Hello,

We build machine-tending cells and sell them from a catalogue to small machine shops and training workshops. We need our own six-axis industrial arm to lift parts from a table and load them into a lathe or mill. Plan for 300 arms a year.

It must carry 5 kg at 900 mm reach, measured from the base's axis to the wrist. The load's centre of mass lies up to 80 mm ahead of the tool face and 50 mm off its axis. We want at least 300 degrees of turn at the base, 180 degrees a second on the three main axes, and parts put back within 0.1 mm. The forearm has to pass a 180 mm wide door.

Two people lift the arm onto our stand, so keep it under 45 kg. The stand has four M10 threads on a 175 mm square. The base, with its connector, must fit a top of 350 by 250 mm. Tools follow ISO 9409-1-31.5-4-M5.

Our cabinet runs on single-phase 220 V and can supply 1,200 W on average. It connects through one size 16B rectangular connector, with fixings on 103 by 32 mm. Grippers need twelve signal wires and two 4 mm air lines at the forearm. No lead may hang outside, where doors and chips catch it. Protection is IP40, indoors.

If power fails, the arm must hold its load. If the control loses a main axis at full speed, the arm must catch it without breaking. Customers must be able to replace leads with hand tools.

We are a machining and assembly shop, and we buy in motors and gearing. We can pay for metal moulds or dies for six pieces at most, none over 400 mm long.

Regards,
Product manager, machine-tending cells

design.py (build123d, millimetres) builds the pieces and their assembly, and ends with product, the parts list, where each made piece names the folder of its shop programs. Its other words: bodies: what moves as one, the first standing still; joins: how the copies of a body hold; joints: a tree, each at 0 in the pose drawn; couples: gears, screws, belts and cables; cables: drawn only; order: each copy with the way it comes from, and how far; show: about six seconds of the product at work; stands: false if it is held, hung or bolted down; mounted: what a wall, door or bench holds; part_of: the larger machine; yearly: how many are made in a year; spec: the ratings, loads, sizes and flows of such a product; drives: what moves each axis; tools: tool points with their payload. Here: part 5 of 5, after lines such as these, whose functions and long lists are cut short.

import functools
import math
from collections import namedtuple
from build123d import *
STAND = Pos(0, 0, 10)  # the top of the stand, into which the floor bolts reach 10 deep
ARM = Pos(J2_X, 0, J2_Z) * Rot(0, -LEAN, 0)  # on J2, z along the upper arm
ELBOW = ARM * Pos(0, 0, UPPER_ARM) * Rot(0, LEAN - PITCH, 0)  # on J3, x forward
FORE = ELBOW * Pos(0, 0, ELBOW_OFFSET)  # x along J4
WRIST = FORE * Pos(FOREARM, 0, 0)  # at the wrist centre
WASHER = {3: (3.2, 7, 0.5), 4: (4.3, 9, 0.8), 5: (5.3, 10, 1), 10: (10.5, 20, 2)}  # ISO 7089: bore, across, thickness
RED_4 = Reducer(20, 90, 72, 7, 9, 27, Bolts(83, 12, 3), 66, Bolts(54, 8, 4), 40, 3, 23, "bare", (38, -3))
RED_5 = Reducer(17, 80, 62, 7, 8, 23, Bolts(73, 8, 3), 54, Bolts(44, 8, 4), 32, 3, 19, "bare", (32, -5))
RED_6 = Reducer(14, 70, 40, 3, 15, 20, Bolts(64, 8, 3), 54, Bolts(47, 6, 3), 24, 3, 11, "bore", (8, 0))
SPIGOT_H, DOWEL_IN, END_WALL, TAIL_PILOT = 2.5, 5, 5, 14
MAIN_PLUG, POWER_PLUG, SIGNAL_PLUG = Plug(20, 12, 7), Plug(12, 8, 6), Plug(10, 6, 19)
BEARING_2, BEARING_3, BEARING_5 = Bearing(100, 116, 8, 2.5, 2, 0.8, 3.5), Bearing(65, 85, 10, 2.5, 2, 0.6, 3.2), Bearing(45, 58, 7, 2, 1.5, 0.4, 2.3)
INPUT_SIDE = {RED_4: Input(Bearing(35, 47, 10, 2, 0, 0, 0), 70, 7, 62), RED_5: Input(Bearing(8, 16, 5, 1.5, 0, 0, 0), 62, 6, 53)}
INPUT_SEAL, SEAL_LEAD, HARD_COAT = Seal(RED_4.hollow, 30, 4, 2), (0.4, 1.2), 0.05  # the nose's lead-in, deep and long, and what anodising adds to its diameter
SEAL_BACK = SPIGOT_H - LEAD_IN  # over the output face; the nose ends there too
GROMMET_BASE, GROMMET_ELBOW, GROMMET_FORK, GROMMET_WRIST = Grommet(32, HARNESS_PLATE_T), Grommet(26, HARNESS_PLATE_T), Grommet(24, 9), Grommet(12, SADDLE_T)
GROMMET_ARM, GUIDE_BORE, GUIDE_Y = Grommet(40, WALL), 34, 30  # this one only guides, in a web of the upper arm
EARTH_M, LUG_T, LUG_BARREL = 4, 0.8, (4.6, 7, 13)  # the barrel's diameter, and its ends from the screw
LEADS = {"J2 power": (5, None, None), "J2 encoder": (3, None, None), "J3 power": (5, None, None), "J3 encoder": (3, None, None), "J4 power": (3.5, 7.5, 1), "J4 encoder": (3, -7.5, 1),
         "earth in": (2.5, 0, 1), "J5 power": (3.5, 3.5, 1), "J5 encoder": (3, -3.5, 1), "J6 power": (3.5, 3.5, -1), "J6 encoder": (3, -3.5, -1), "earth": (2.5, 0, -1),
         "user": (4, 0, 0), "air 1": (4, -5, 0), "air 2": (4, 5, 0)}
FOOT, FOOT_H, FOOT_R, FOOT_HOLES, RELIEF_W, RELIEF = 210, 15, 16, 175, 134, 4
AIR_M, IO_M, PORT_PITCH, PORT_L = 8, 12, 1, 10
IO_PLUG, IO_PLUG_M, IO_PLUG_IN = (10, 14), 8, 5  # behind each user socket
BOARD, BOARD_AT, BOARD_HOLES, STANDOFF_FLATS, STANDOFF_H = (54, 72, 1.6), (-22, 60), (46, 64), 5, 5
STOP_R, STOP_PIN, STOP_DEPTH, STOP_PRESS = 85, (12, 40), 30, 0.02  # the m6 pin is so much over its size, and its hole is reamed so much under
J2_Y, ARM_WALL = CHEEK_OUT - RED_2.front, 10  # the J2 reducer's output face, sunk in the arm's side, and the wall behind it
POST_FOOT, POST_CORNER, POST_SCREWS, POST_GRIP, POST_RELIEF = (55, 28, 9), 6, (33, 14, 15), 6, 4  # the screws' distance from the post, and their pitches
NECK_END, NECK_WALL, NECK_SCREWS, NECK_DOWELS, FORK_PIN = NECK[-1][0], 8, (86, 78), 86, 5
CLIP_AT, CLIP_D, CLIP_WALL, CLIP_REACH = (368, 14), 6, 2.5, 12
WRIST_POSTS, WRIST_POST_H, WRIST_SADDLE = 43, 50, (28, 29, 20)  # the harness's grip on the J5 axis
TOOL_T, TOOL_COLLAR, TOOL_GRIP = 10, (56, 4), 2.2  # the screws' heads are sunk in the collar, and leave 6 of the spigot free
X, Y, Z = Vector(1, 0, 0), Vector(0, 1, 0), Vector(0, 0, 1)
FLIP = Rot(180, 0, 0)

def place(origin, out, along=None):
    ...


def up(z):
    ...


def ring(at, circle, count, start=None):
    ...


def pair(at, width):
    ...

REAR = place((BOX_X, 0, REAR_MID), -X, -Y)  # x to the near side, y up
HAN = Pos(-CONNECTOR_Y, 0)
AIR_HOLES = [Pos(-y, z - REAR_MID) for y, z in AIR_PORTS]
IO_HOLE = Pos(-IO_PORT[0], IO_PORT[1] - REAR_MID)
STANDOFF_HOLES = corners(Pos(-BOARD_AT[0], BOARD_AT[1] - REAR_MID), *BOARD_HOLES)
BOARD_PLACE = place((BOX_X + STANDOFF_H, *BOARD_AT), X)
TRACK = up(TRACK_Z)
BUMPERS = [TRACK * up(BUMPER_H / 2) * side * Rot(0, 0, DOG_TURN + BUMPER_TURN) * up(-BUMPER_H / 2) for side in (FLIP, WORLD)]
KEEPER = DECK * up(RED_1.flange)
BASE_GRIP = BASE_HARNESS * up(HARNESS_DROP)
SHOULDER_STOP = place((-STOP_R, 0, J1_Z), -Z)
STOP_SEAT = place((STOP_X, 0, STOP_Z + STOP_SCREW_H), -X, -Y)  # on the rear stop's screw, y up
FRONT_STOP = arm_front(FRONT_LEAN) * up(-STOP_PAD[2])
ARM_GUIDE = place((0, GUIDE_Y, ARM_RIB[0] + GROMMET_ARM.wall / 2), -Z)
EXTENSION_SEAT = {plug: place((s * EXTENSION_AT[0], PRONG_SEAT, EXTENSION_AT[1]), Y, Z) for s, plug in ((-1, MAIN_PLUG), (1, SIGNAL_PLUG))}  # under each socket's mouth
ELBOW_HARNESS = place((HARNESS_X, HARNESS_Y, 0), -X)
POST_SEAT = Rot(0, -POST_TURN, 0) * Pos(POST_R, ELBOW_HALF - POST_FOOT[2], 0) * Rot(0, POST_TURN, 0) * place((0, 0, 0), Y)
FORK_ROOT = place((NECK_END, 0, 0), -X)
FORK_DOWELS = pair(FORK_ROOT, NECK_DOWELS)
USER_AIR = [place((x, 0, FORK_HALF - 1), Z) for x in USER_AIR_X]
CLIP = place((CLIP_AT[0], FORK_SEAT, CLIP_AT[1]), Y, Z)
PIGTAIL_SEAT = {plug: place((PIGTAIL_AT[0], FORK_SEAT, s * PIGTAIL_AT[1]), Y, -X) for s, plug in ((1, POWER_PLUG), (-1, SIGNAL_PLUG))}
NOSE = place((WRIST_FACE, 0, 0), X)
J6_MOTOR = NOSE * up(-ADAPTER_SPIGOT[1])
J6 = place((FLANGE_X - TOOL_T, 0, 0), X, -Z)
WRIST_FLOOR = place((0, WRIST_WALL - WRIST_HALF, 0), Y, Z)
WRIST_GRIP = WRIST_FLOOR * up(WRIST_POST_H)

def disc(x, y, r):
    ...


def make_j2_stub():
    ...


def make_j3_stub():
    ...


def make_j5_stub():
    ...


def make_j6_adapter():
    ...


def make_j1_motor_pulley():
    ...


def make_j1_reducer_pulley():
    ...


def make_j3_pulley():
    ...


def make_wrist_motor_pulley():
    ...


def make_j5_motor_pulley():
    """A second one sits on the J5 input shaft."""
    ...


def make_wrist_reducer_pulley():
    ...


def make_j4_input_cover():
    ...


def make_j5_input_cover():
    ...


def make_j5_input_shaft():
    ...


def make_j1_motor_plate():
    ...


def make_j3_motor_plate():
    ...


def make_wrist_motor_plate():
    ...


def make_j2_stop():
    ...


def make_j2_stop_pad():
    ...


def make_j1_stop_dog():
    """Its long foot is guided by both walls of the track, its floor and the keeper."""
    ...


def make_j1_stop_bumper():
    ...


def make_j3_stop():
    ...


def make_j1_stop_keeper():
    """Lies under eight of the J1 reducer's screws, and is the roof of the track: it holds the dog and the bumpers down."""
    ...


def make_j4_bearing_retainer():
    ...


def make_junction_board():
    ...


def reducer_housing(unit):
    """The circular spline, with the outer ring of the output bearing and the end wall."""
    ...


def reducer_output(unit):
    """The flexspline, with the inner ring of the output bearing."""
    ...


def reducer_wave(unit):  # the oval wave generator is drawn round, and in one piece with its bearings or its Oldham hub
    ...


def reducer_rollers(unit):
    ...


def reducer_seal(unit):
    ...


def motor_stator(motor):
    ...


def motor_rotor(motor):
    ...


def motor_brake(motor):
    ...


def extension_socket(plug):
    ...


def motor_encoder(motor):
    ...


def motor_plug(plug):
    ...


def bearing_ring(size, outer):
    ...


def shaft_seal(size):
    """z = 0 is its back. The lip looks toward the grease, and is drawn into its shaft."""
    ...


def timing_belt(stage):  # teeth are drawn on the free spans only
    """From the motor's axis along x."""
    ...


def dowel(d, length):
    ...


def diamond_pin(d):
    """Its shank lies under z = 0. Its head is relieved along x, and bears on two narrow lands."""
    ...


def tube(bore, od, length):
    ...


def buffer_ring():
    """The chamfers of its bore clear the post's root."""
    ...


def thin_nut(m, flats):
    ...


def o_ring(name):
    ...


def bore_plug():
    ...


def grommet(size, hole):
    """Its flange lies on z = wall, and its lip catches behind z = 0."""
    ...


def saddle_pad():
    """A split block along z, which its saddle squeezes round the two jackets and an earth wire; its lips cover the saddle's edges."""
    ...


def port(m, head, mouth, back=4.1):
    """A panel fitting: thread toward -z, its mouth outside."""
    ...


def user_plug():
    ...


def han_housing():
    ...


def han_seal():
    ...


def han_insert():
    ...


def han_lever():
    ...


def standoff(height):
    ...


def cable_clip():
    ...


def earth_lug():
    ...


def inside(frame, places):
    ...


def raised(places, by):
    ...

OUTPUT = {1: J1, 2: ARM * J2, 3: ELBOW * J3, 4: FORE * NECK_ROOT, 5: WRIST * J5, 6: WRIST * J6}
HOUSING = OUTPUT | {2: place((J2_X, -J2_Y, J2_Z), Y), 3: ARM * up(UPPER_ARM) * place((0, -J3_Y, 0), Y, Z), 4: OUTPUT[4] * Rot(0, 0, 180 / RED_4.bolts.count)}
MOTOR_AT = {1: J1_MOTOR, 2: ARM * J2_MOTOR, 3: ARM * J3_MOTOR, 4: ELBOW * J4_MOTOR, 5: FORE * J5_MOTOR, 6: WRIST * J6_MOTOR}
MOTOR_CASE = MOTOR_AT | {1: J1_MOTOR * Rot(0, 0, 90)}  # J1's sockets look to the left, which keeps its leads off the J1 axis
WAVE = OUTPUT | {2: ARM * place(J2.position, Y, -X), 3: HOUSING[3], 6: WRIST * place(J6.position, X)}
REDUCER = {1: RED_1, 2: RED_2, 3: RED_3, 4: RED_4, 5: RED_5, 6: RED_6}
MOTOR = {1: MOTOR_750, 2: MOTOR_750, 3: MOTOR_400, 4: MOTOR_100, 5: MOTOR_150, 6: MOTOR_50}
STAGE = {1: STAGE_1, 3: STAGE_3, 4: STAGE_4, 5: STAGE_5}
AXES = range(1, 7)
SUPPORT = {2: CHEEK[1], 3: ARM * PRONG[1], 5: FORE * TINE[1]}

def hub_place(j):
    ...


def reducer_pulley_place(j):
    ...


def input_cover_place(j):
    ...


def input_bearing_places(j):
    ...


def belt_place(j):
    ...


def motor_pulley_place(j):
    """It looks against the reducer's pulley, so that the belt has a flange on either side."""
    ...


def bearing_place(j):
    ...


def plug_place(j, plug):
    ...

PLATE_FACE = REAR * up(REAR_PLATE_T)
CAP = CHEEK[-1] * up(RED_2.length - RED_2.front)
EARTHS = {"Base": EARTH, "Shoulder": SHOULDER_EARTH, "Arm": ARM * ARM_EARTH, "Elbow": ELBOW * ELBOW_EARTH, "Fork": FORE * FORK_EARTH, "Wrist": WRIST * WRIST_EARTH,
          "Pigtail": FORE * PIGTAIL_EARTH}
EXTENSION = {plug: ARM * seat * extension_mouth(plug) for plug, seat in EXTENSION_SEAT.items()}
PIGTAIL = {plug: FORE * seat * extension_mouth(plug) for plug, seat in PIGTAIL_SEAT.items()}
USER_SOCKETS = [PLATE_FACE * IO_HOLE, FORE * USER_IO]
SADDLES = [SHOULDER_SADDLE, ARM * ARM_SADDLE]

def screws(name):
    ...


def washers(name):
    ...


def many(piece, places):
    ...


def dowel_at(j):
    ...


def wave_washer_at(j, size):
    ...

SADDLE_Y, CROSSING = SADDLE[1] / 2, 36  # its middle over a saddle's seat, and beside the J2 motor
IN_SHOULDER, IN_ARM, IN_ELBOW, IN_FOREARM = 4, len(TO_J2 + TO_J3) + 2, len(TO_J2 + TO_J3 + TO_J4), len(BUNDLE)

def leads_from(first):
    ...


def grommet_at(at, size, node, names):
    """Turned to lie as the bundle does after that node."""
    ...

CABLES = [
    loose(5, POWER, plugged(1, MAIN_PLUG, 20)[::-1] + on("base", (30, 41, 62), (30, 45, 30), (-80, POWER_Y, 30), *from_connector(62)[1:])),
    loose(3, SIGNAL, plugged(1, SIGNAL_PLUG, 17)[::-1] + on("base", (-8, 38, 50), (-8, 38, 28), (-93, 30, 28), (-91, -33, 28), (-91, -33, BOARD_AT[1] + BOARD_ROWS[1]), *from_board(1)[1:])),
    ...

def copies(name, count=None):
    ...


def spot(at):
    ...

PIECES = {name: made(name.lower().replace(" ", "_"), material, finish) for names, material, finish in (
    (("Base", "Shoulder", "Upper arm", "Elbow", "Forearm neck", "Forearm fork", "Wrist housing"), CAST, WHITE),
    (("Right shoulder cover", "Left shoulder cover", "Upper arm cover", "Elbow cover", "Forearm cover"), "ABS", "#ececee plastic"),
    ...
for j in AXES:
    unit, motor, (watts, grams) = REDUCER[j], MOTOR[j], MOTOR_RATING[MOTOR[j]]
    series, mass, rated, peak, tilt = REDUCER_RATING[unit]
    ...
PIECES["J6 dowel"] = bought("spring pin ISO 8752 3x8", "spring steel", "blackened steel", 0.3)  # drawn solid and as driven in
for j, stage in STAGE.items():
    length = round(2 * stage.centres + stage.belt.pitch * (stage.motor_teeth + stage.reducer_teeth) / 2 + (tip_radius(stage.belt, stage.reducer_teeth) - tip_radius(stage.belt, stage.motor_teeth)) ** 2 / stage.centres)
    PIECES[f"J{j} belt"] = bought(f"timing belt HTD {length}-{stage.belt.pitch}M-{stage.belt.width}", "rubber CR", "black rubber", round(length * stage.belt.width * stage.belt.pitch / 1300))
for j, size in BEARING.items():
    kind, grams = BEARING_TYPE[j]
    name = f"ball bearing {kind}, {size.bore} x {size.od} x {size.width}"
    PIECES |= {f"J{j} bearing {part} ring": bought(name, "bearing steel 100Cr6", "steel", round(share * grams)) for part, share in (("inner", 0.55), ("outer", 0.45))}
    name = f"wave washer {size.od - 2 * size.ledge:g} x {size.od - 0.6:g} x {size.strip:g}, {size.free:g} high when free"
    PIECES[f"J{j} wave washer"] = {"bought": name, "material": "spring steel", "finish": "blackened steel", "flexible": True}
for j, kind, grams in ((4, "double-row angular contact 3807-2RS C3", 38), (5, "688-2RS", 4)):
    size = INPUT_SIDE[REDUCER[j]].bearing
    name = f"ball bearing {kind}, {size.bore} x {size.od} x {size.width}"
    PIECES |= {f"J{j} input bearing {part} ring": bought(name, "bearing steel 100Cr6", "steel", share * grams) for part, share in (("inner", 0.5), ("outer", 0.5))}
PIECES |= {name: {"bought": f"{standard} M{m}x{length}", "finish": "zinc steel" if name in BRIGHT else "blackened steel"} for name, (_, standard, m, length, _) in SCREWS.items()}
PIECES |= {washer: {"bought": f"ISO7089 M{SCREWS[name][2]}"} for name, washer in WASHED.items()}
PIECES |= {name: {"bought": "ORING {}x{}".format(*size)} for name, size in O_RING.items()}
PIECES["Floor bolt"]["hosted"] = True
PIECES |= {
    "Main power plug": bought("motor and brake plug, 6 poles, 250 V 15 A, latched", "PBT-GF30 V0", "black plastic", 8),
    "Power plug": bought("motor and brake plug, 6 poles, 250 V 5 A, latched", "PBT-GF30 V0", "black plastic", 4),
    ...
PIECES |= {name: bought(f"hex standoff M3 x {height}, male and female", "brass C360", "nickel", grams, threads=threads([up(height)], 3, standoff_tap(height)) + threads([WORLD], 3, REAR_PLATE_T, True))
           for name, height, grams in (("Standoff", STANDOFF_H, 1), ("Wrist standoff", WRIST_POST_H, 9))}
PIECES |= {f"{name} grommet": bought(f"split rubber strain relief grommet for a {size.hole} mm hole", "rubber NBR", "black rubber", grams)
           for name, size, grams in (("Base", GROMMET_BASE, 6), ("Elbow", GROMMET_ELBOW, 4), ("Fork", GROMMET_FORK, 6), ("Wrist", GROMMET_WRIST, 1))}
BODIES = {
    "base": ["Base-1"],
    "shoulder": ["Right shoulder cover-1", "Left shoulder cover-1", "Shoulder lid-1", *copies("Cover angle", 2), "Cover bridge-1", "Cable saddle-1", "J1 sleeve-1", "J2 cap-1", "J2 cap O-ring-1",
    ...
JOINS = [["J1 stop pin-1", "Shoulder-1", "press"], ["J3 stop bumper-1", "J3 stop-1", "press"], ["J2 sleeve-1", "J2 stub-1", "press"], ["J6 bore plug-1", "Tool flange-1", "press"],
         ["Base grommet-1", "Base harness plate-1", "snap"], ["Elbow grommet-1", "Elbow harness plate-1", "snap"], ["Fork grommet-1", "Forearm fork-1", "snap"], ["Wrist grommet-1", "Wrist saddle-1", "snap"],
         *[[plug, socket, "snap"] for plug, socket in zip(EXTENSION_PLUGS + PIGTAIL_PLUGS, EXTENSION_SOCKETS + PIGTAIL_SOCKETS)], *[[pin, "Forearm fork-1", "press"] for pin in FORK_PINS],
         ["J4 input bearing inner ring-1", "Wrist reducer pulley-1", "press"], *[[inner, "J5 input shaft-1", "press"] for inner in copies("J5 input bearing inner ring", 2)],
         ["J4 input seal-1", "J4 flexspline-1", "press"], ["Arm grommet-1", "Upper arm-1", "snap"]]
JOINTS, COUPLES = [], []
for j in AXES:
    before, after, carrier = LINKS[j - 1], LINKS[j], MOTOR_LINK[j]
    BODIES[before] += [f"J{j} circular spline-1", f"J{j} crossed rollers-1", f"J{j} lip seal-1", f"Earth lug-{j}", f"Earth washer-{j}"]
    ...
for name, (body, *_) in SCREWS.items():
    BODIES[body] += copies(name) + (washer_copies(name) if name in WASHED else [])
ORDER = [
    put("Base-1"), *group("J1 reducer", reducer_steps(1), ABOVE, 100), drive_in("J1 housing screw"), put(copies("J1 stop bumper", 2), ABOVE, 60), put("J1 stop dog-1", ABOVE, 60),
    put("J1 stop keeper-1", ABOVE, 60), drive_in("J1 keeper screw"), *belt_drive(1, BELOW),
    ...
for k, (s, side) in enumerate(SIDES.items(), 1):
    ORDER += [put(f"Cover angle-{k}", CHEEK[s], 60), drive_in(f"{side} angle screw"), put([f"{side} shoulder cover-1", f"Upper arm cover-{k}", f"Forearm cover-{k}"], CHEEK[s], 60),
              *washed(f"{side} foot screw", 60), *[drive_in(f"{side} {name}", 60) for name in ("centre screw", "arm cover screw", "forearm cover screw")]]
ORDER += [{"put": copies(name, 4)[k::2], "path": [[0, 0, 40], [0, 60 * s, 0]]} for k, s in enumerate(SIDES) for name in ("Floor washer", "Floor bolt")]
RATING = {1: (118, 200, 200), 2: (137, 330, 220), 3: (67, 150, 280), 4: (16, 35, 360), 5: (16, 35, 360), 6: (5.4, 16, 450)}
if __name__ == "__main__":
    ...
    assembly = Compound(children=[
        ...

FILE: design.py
        STAND * WRIST * NOSE * make_j6_adapter(),  # J6 adapter-1
        STAND * SUPPORT[2] * FLIP * make_j2_stub(),  # J2 stub-1
        STAND * SUPPORT[3] * FLIP * make_j3_stub(),  # J3 stub-1
        STAND * SUPPORT[5] * FLIP * make_j5_stub(),  # J5 stub-1
        STAND * MOTOR_AT[1] * make_j1_motor_plate(),  # J1 motor plate-1
        STAND * MOTOR_AT[3] * make_j3_motor_plate(),  # J3 motor plate-1
        *many(make_wrist_motor_plate(), [MOTOR_AT[4], MOTOR_AT[5]]),  # Wrist motor plate
        STAND * motor_pulley_place(1) * make_j1_motor_pulley(),  # J1 motor pulley-1
        STAND * reducer_pulley_place(1) * make_j1_reducer_pulley(),  # J1 reducer pulley-1
        *many(make_j3_pulley(), [motor_pulley_place(3), reducer_pulley_place(3)]),  # J3 pulley
        STAND * motor_pulley_place(4) * make_wrist_motor_pulley(),  # Wrist motor pulley-1
        *many(make_j5_motor_pulley(), [motor_pulley_place(5), reducer_pulley_place(5)]),  # J5 motor pulley
        STAND * reducer_pulley_place(4) * make_wrist_reducer_pulley(),  # Wrist reducer pulley-1
        STAND * input_cover_place(4) * make_j4_input_cover(),  # J4 input cover-1
        STAND * input_cover_place(4) * up(INPUT_SIDE[RED_4].thick) * make_j4_bearing_retainer(),  # J4 bearing retainer-1
        STAND * input_cover_place(5) * make_j5_input_cover(),  # J5 input cover-1
        STAND * hub_place(5) * make_j5_input_shaft(),  # J5 input shaft-1
        STAND * TRACK * make_j1_stop_dog(),  # J1 stop dog-1
        STAND * KEEPER * make_j1_stop_keeper(),  # J1 stop keeper-1
        *many(make_j1_stop_bumper(), BUMPERS),  # J1 stop bumper
        STAND * STOP_SEAT * make_j2_stop(),  # J2 stop-1
        STAND * FRONT_STOP * make_j2_stop_pad(),  # J2 stop pad-1
        STAND * ELBOW * POST_SEAT * make_j3_stop(),  # J3 stop-1
        STAND * BOARD_PLACE * make_junction_board(),  # Junction board-1
        STAND * HOUSING[1] * reducer_housing(REDUCER[1]),  # J1 circular spline-1
        STAND * OUTPUT[1] * reducer_output(REDUCER[1]),  # J1 flexspline-1
        STAND * WAVE[1] * reducer_wave(REDUCER[1]),  # J1 wave generator-1
        STAND * HOUSING[1] * reducer_rollers(REDUCER[1]),  # J1 crossed rollers-1
        STAND * HOUSING[1] * reducer_seal(REDUCER[1]),  # J1 lip seal-1
        STAND * dowel_at(1),  # J1 dowel-1
        STAND * MOTOR_CASE[1] * motor_stator(MOTOR[1]),  # J1 stator-1
        STAND * MOTOR_AT[1] * motor_rotor(MOTOR[1]),  # J1 rotor-1
        STAND * MOTOR_CASE[1] * motor_brake(MOTOR[1]),  # J1 brake-1
        STAND * MOTOR_CASE[1] * motor_encoder(MOTOR[1]),  # J1 encoder-1
        STAND * belt_place(1) * timing_belt(STAGE[1]),  # J1 belt-1
        STAND * HOUSING[2] * reducer_housing(REDUCER[2]),  # J2 circular spline-1
        STAND * OUTPUT[2] * reducer_output(REDUCER[2]),  # J2 flexspline-1
        STAND * WAVE[2] * reducer_wave(REDUCER[2]),  # J2 wave generator-1
        STAND * HOUSING[2] * reducer_rollers(REDUCER[2]),  # J2 crossed rollers-1
        STAND * HOUSING[2] * reducer_seal(REDUCER[2]),  # J2 lip seal-1
        STAND * dowel_at(2),  # J2 dowel-1
        STAND * MOTOR_AT[2] * motor_stator(MOTOR[2]),  # J2 stator-1
        STAND * MOTOR_AT[2] * motor_rotor(MOTOR[2]),  # J2 rotor-1
        STAND * MOTOR_AT[2] * motor_brake(MOTOR[2]),  # J2 brake-1
        STAND * MOTOR_AT[2] * motor_encoder(MOTOR[2]),  # J2 encoder-1
        STAND * bearing_place(2) * bearing_ring(BEARING_2, False),  # J2 bearing inner ring-1
        STAND * bearing_place(2) * bearing_ring(BEARING_2, True),  # J2 bearing outer ring-1
        STAND * wave_washer_at(2, BEARING_2),  # J2 wave washer-1
        STAND * HOUSING[3] * reducer_housing(REDUCER[3]),  # J3 circular spline-1
        STAND * OUTPUT[3] * reducer_output(REDUCER[3]),  # J3 flexspline-1
        STAND * WAVE[3] * reducer_wave(REDUCER[3]),  # J3 wave generator-1
        STAND * HOUSING[3] * reducer_rollers(REDUCER[3]),  # J3 crossed rollers-1
        STAND * HOUSING[3] * reducer_seal(REDUCER[3]),  # J3 lip seal-1
        STAND * dowel_at(3),  # J3 dowel-1
        STAND * MOTOR_AT[3] * motor_stator(MOTOR[3]),  # J3 stator-1
        STAND * MOTOR_AT[3] * motor_rotor(MOTOR[3]),  # J3 rotor-1
        STAND * MOTOR_AT[3] * motor_brake(MOTOR[3]),  # J3 brake-1
        STAND * MOTOR_AT[3] * motor_encoder(MOTOR[3]),  # J3 encoder-1
        STAND * belt_place(3) * timing_belt(STAGE[3]),  # J3 belt-1
        STAND * bearing_place(3) * bearing_ring(BEARING_3, False),  # J3 bearing inner ring-1
        STAND * bearing_place(3) * bearing_ring(BEARING_3, True),  # J3 bearing outer ring-1
        STAND * wave_washer_at(3, BEARING_3),  # J3 wave washer-1
        STAND * HOUSING[4] * reducer_housing(REDUCER[4]),  # J4 circular spline-1
        STAND * OUTPUT[4] * reducer_output(REDUCER[4]),  # J4 flexspline-1
        STAND * WAVE[4] * reducer_wave(REDUCER[4]),  # J4 wave generator-1
        STAND * HOUSING[4] * reducer_rollers(REDUCER[4]),  # J4 crossed rollers-1
        STAND * HOUSING[4] * reducer_seal(REDUCER[4]),  # J4 lip seal-1
        STAND * dowel_at(4),  # J4 dowel-1
        STAND * MOTOR_AT[4] * motor_stator(MOTOR[4]),  # J4 stator-1
        STAND * MOTOR_AT[4] * motor_rotor(MOTOR[4]),  # J4 rotor-1
        STAND * MOTOR_AT[4] * motor_brake(MOTOR[4]),  # J4 brake-1
        STAND * MOTOR_AT[4] * motor_encoder(MOTOR[4]),  # J4 encoder-1
        STAND * belt_place(4) * timing_belt(STAGE[4]),  # J4 belt-1
        *many(bearing_ring(INPUT_SIDE[RED_4].bearing, False), input_bearing_places(4)),  # J4 input bearing inner ring
        *many(bearing_ring(INPUT_SIDE[RED_4].bearing, True), input_bearing_places(4)),  # J4 input bearing outer ring
        STAND * OUTPUT[4] * up(SEAL_BACK) * shaft_seal(INPUT_SEAL),  # J4 input seal-1
        STAND * HOUSING[5] * reducer_housing(REDUCER[5]),  # J5 circular spline-1
        STAND * OUTPUT[5] * reducer_output(REDUCER[5]),  # J5 flexspline-1
        STAND * WAVE[5] * reducer_wave(REDUCER[5]),  # J5 wave generator-1
        STAND * HOUSING[5] * reducer_rollers(REDUCER[5]),  # J5 crossed rollers-1
        STAND * HOUSING[5] * reducer_seal(REDUCER[5]),  # J5 lip seal-1
        STAND * dowel_at(5),  # J5 dowel-1
        STAND * MOTOR_AT[5] * motor_stator(MOTOR[5]),  # J5 stator-1
        STAND * MOTOR_AT[5] * motor_rotor(MOTOR[5]),  # J5 rotor-1
        STAND * MOTOR_AT[5] * motor_brake(MOTOR[5]),  # J5 brake-1
        STAND * MOTOR_AT[5] * motor_encoder(MOTOR[5]),  # J5 encoder-1
        STAND * belt_place(5) * timing_belt(STAGE[5]),  # J5 belt-1
        *many(bearing_ring(INPUT_SIDE[RED_5].bearing, False), input_bearing_places(5)),  # J5 input bearing inner ring
        *many(bearing_ring(INPUT_SIDE[RED_5].bearing, True), input_bearing_places(5)),  # J5 input bearing outer ring
        STAND * bearing_place(5) * bearing_ring(BEARING_5, False),  # J5 bearing inner ring-1
        STAND * bearing_place(5) * bearing_ring(BEARING_5, True),  # J5 bearing outer ring-1
        STAND * wave_washer_at(5, BEARING_5),  # J5 wave washer-1
        STAND * HOUSING[6] * reducer_housing(REDUCER[6]),  # J6 circular spline-1
        STAND * OUTPUT[6] * reducer_output(REDUCER[6]),  # J6 flexspline-1
        STAND * WAVE[6] * reducer_wave(REDUCER[6]),  # J6 wave generator-1
        STAND * HOUSING[6] * reducer_rollers(REDUCER[6]),  # J6 crossed rollers-1
        STAND * HOUSING[6] * reducer_seal(REDUCER[6]),  # J6 lip seal-1
        STAND * dowel_at(6),  # J6 dowel-1
        STAND * MOTOR_AT[6] * motor_stator(MOTOR[6]),  # J6 stator-1
        STAND * MOTOR_AT[6] * motor_rotor(MOTOR[6]),  # J6 rotor-1
        STAND * MOTOR_AT[6] * motor_brake(MOTOR[6]),  # J6 brake-1
        STAND * MOTOR_AT[6] * motor_encoder(MOTOR[6]),  # J6 encoder-1
        *many(motor_plug(MAIN_PLUG), [*[plug_place(j, MAIN_PLUG) for j in AXES[:3]], EXTENSION[MAIN_PLUG]]),  # Main power plug
        *many(motor_plug(POWER_PLUG), [*[plug_place(j, POWER_PLUG) for j in AXES[3:]], PIGTAIL[POWER_PLUG]]),  # Power plug
        *many(motor_plug(SIGNAL_PLUG), [*[plug_place(j, SIGNAL_PLUG) for j in AXES], EXTENSION[SIGNAL_PLUG], PIGTAIL[SIGNAL_PLUG]]),  # Encoder plug
        STAND * ARM * EXTENSION_SEAT[MAIN_PLUG] * extension_socket(MAIN_PLUG),  # J2 power socket-1
        STAND * FORE * PIGTAIL_SEAT[POWER_PLUG] * extension_socket(POWER_PLUG),  # J6 power socket-1
        STAND * ARM * EXTENSION_SEAT[SIGNAL_PLUG] * extension_socket(SIGNAL_PLUG),  # J2 encoder socket-1
        STAND * FORE * PIGTAIL_SEAT[SIGNAL_PLUG] * extension_socket(SIGNAL_PLUG),  # J6 encoder socket-1
        STAND * CAP * up(-0.55) * o_ring("J2 cap O-ring"),  # J2 cap O-ring-1
        STAND * OUTPUT[2] * up(ARM_WALL / 2) * o_ring("J2 motor O-ring"),  # J2 motor O-ring-1
        STAND * MOTOR_AT[6] * up((SPIGOT_H + J6.position.X - RED_6.length - J6_MOTOR.position.X) / 2) * o_ring("J6 motor O-ring"),  # J6 motor O-ring-1
        STAND * OUTPUT[6] * up(SPIGOT_H + 0.5) * bore_plug(),  # J6 bore plug-1
        STAND * SHOULDER_STOP * up(-STOP_DEPTH) * dowel(STOP_PIN[0] + STOP_PRESS, STOP_PIN[1]),  # J1 stop pin-1
        STAND * ELBOW * POST_SEAT * up(POST_FOOT[2]) * buffer_ring(),  # J3 stop bumper-1
        STAND * FORE * FORK_DOWELS[0] * up(-7) * dowel(FORK_PIN, 12),  # Fork dowel-1
        STAND * FORE * FORK_DOWELS[1] * diamond_pin(FORK_PIN),  # Fork diamond pin-1
        STAND * PLATE_FACE * HAN * han_housing(),  # Connector housing-1
        STAND * PLATE_FACE * HAN * han_seal(),  # Connector seal-1
        STAND * PLATE_FACE * HAN * han_insert(),  # Connector insert-1
        *many(han_lever(), ring(PLATE_FACE * HAN, 0, 2, 0)),  # Connector lever
        *many(port(AIR_M, 13, 4.1), inside(PLATE_FACE, AIR_HOLES) + inside(FORE, USER_AIR)),  # Air fitting
        *many(port(IO_M, 18, 9, IO_PLUG_M), USER_SOCKETS),  # User socket
        *many(user_plug(), [p * FLIP * up(PORT_L) for p in USER_SOCKETS]),  # User plug
        *many(thin_nut(AIR_M, 13), [REAR * p * FLIP for p in AIR_HOLES]),  # Air fitting nut
        STAND * REAR * IO_HOLE * FLIP * thin_nut(IO_M, 18),  # User socket nut-1
        *many(standoff(STANDOFF_H), [REAR * p * FLIP for p in STANDOFF_HOLES]),  # Standoff
        *many(standoff(WRIST_POST_H), pair(WRIST * WRIST_FLOOR, WRIST_POSTS)),  # Wrist standoff
        STAND * FORE * CLIP * cable_clip(),  # Cable clip-1
        STAND * grommet_at(BASE_GRIP, GROMMET_BASE, 0, [name for name in LEADS if name != "earth in"]),  # Base grommet-1
        STAND * ARM * ARM_GUIDE * grommet(GROMMET_ARM, disc(0, 0, GUIDE_BORE / 2)),  # Arm grommet-1
        STAND * grommet_at(ELBOW * ELBOW_HARNESS, GROMMET_ELBOW, IN_ELBOW - 3, leads_from("J4 power")),  # Elbow grommet-1
        STAND * grommet_at(FORE * FORK_ROOT * FLIP, GROMMET_FORK, IN_FOREARM - 1, leads_from("J5 power")),  # Fork grommet-1
        STAND * WRIST * WRIST_GRIP * up(WRIST_SADDLE[1]) * grommet(GROMMET_WRIST, disc(0, 0, CLIP_D / 2)),  # Wrist grommet-1
        *many(saddle_pad(), [at * place((0, 0, SADDLE_Y), -Y, -X) for at in SADDLES]),  # Saddle pad
        *many(earth_lug(), EARTHS.values()),  # Earth lug
        *many(tube(*WASHER[EARTH_M]), raised(EARTHS.values(), LUG_T)),  # Earth washer
        *washers("Floor bolt"),  # Floor washer
        *washers("J1 plate screw"),  # J1 plate washer
        *washers("J3 plate screw"),  # J3 plate washer
        *washers("J4 plate screw"),  # J4 plate washer
        *washers("J5 plate screw"),  # J5 plate washer
        *washers("Right foot screw"),  # Right foot washer
        *washers("Left foot screw"),  # Left foot washer
        *screws("Floor bolt"),  # Floor bolt
        *screws("Bottom screw"),  # Bottom screw
        *screws("Connector plate screw"),  # Connector plate screw
        *screws("Connector screw"),  # Connector screw
        *screws("Board screw"),  # Board screw
        *screws("Base earth screw"),  # Base earth screw
        *screws("Base harness screw"),  # Base harness screw
        *screws("J1 housing screw"),  # J1 housing screw
        *screws("J1 keeper screw"),  # J1 keeper screw
        *screws("J1 motor screw"),  # J1 motor screw
        *screws("J1 plate screw"),  # J1 plate screw
        *screws("J1 set screw"),  # J1 set screw
        *screws("J1 hub screw"),  # J1 hub screw
        *screws("J1 output screw"),  # J1 output screw
        *screws("J1 sleeve screw"),  # J1 sleeve screw
        *screws("Lid screw"),  # Lid screw
        *screws("Stop screw"),  # Stop screw
        *screws("Front pad screw"),  # Front pad screw
        *screws("J2 housing screw"),  # J2 housing screw
        *screws("J2 cap screw"),  # J2 cap screw
        *screws("J2 stub screw"),  # J2 stub screw
        *screws("Bridge screw"),  # Bridge screw
        *screws("Shoulder earth screw"),  # Shoulder earth screw
        *screws("Shoulder saddle screw"),  # Shoulder saddle screw
        *screws("J2 output screw"),  # J2 output screw
        *screws("J2 motor screw"),  # J2 motor screw
        *screws("J2 shaft screw"),  # J2 shaft screw
        *screws("J3 housing screw"),  # J3 housing screw
        *screws("J3 stub screw"),  # J3 stub screw
        *screws("J3 motor screw"),  # J3 motor screw
        *screws("J3 plate screw"),  # J3 plate screw
        *screws("J3 set screw"),  # J3 set screw
        *screws("J3 input set screw"),  # J3 input set screw
        *screws("Arm saddle screw"),  # Arm saddle screw
        *screws("Socket screw"),  # Socket screw
        *screws("Arm earth screw"),  # Arm earth screw
        *screws("J3 output screw"),  # J3 output screw
        *screws("J3 stop screw"),  # J3 stop screw
        *screws("Elbow earth screw"),  # Elbow earth screw
        *screws("J4 housing screw"),  # J4 housing screw
        *screws("J4 motor screw"),  # J4 motor screw
        *screws("J4 plate screw"),  # J4 plate screw
        *screws("J4 set screw"),  # J4 set screw
        *screws("J4 hub screw"),  # J4 hub screw
        *screws("J4 cover screw"),  # J4 cover screw
        *screws("Elbow harness screw"),  # Elbow harness screw
        *screws("Elbow cover screw"),  # Elbow cover screw
        *screws("Blanking screw"),  # Blanking screw
        *screws("J4 output screw"),  # J4 output screw
        *screws("J4 sleeve screw"),  # J4 sleeve screw
        *screws("Fork screw"),  # Fork screw
        *screws("J5 housing screw"),  # J5 housing screw
        *screws("J5 stub screw"),  # J5 stub screw
        *screws("J5 motor screw"),  # J5 motor screw
        *screws("J5 plate screw"),  # J5 plate screw
        *screws("J5 set screw"),  # J5 set screw
        *screws("J5 hub screw"),  # J5 hub screw
        *screws("J5 input set screw"),  # J5 input set screw
        *screws("J5 cover screw"),  # J5 cover screw
        *screws("J6 socket screw"),  # J6 socket screw
        *screws("Clip screw"),  # Clip screw
        *screws("Fork earth screw"),  # Fork earth screw
        *screws("Pigtail earth screw"),  # Pigtail earth screw
        *screws("J5 output screw"),  # J5 output screw
        *screws("Wrist earth screw"),  # Wrist earth screw

        *screws("Wrist saddle screw"),  # Wrist saddle screw
        *screws("J6 motor screw"),  # J6 motor screw
        *screws("J6 housing screw"),  # J6 housing screw
        *screws("J6 shaft screw"),  # J6 shaft screw
        *screws("J6 output screw"),  # J6 output screw
        *screws("Right angle screw"),  # Right angle screw
        *screws("Right centre screw"),  # Right centre screw
        *screws("Right foot screw"),  # Right foot screw
        *screws("Right arm cover screw"),  # Right arm cover screw
        *screws("Right forearm cover screw"),  # Right forearm cover screw
        *screws("Left angle screw"),  # Left angle screw
        *screws("Left centre screw"),  # Left centre screw
        *screws("Left foot screw"),  # Left foot screw
        *screws("Left arm cover screw"),  # Left arm cover screw
        *screws("Left forearm cover screw"),  # Left forearm cover screw
    ])

product = {
    "name": "Six-axis industrial robot arm, 5 kg, 900 mm",
    "yearly": 300,
    "pieces": PIECES,
    "bodies": BODIES,
    "joins": JOINS,
    "joints": JOINTS,
    "couples": COUPLES,
    "drives": [{"joint": f"J{j}", "by": [f"J{j} stator-1", f"J{j} rotor-1"], "rated": rated, "peak": peak, "speed": speed, "brake": True} for j, (rated, peak, speed) in RATING.items()],
    "tools": [{"on": "Tool flange-1", "at": spot(STAND * OUTPUT[6] * up(TOOL_T)), "payload_kg": 5}],
    "cables": CABLES,
    "order": ORDER,
    "show": [
        {"move": {"J1": -70, "J2": 50, "J3": -25, "J5": 66}, "seconds": 1.2},
        {"move": {"J2": 80, "J3": -20, "J5": 31, "J6": 90}, "seconds": 0.8},
        {"move": {"J2": 40, "J3": -30, "J5": 81}, "seconds": 0.8},
        {"move": {"J1": 110, "J2": 50, "J3": -70, "J4": 90, "J5": -60, "J6": -180}, "seconds": 1.6},
        {"move": {"J2": 75, "J3": -85, "J4": 0, "J5": 11}, "seconds": 0.8},
        {"move": {f"J{j}": 0 for j in AXES}, "seconds": 1.4},
    ],
    "stands": False,  # it is bolted down
    "mounted": ["Base-1", *copies("Floor bolt")],
    "part_of": "robot cell with its stand",
    "spec": {"grams": 35000, "volts": 220, "watts": 1200, "ip": 40, "mates": [["Tool flange-1", "PCD 31.5"], ["Base-1", f"holes {FOOT_HOLES}"]]},
}
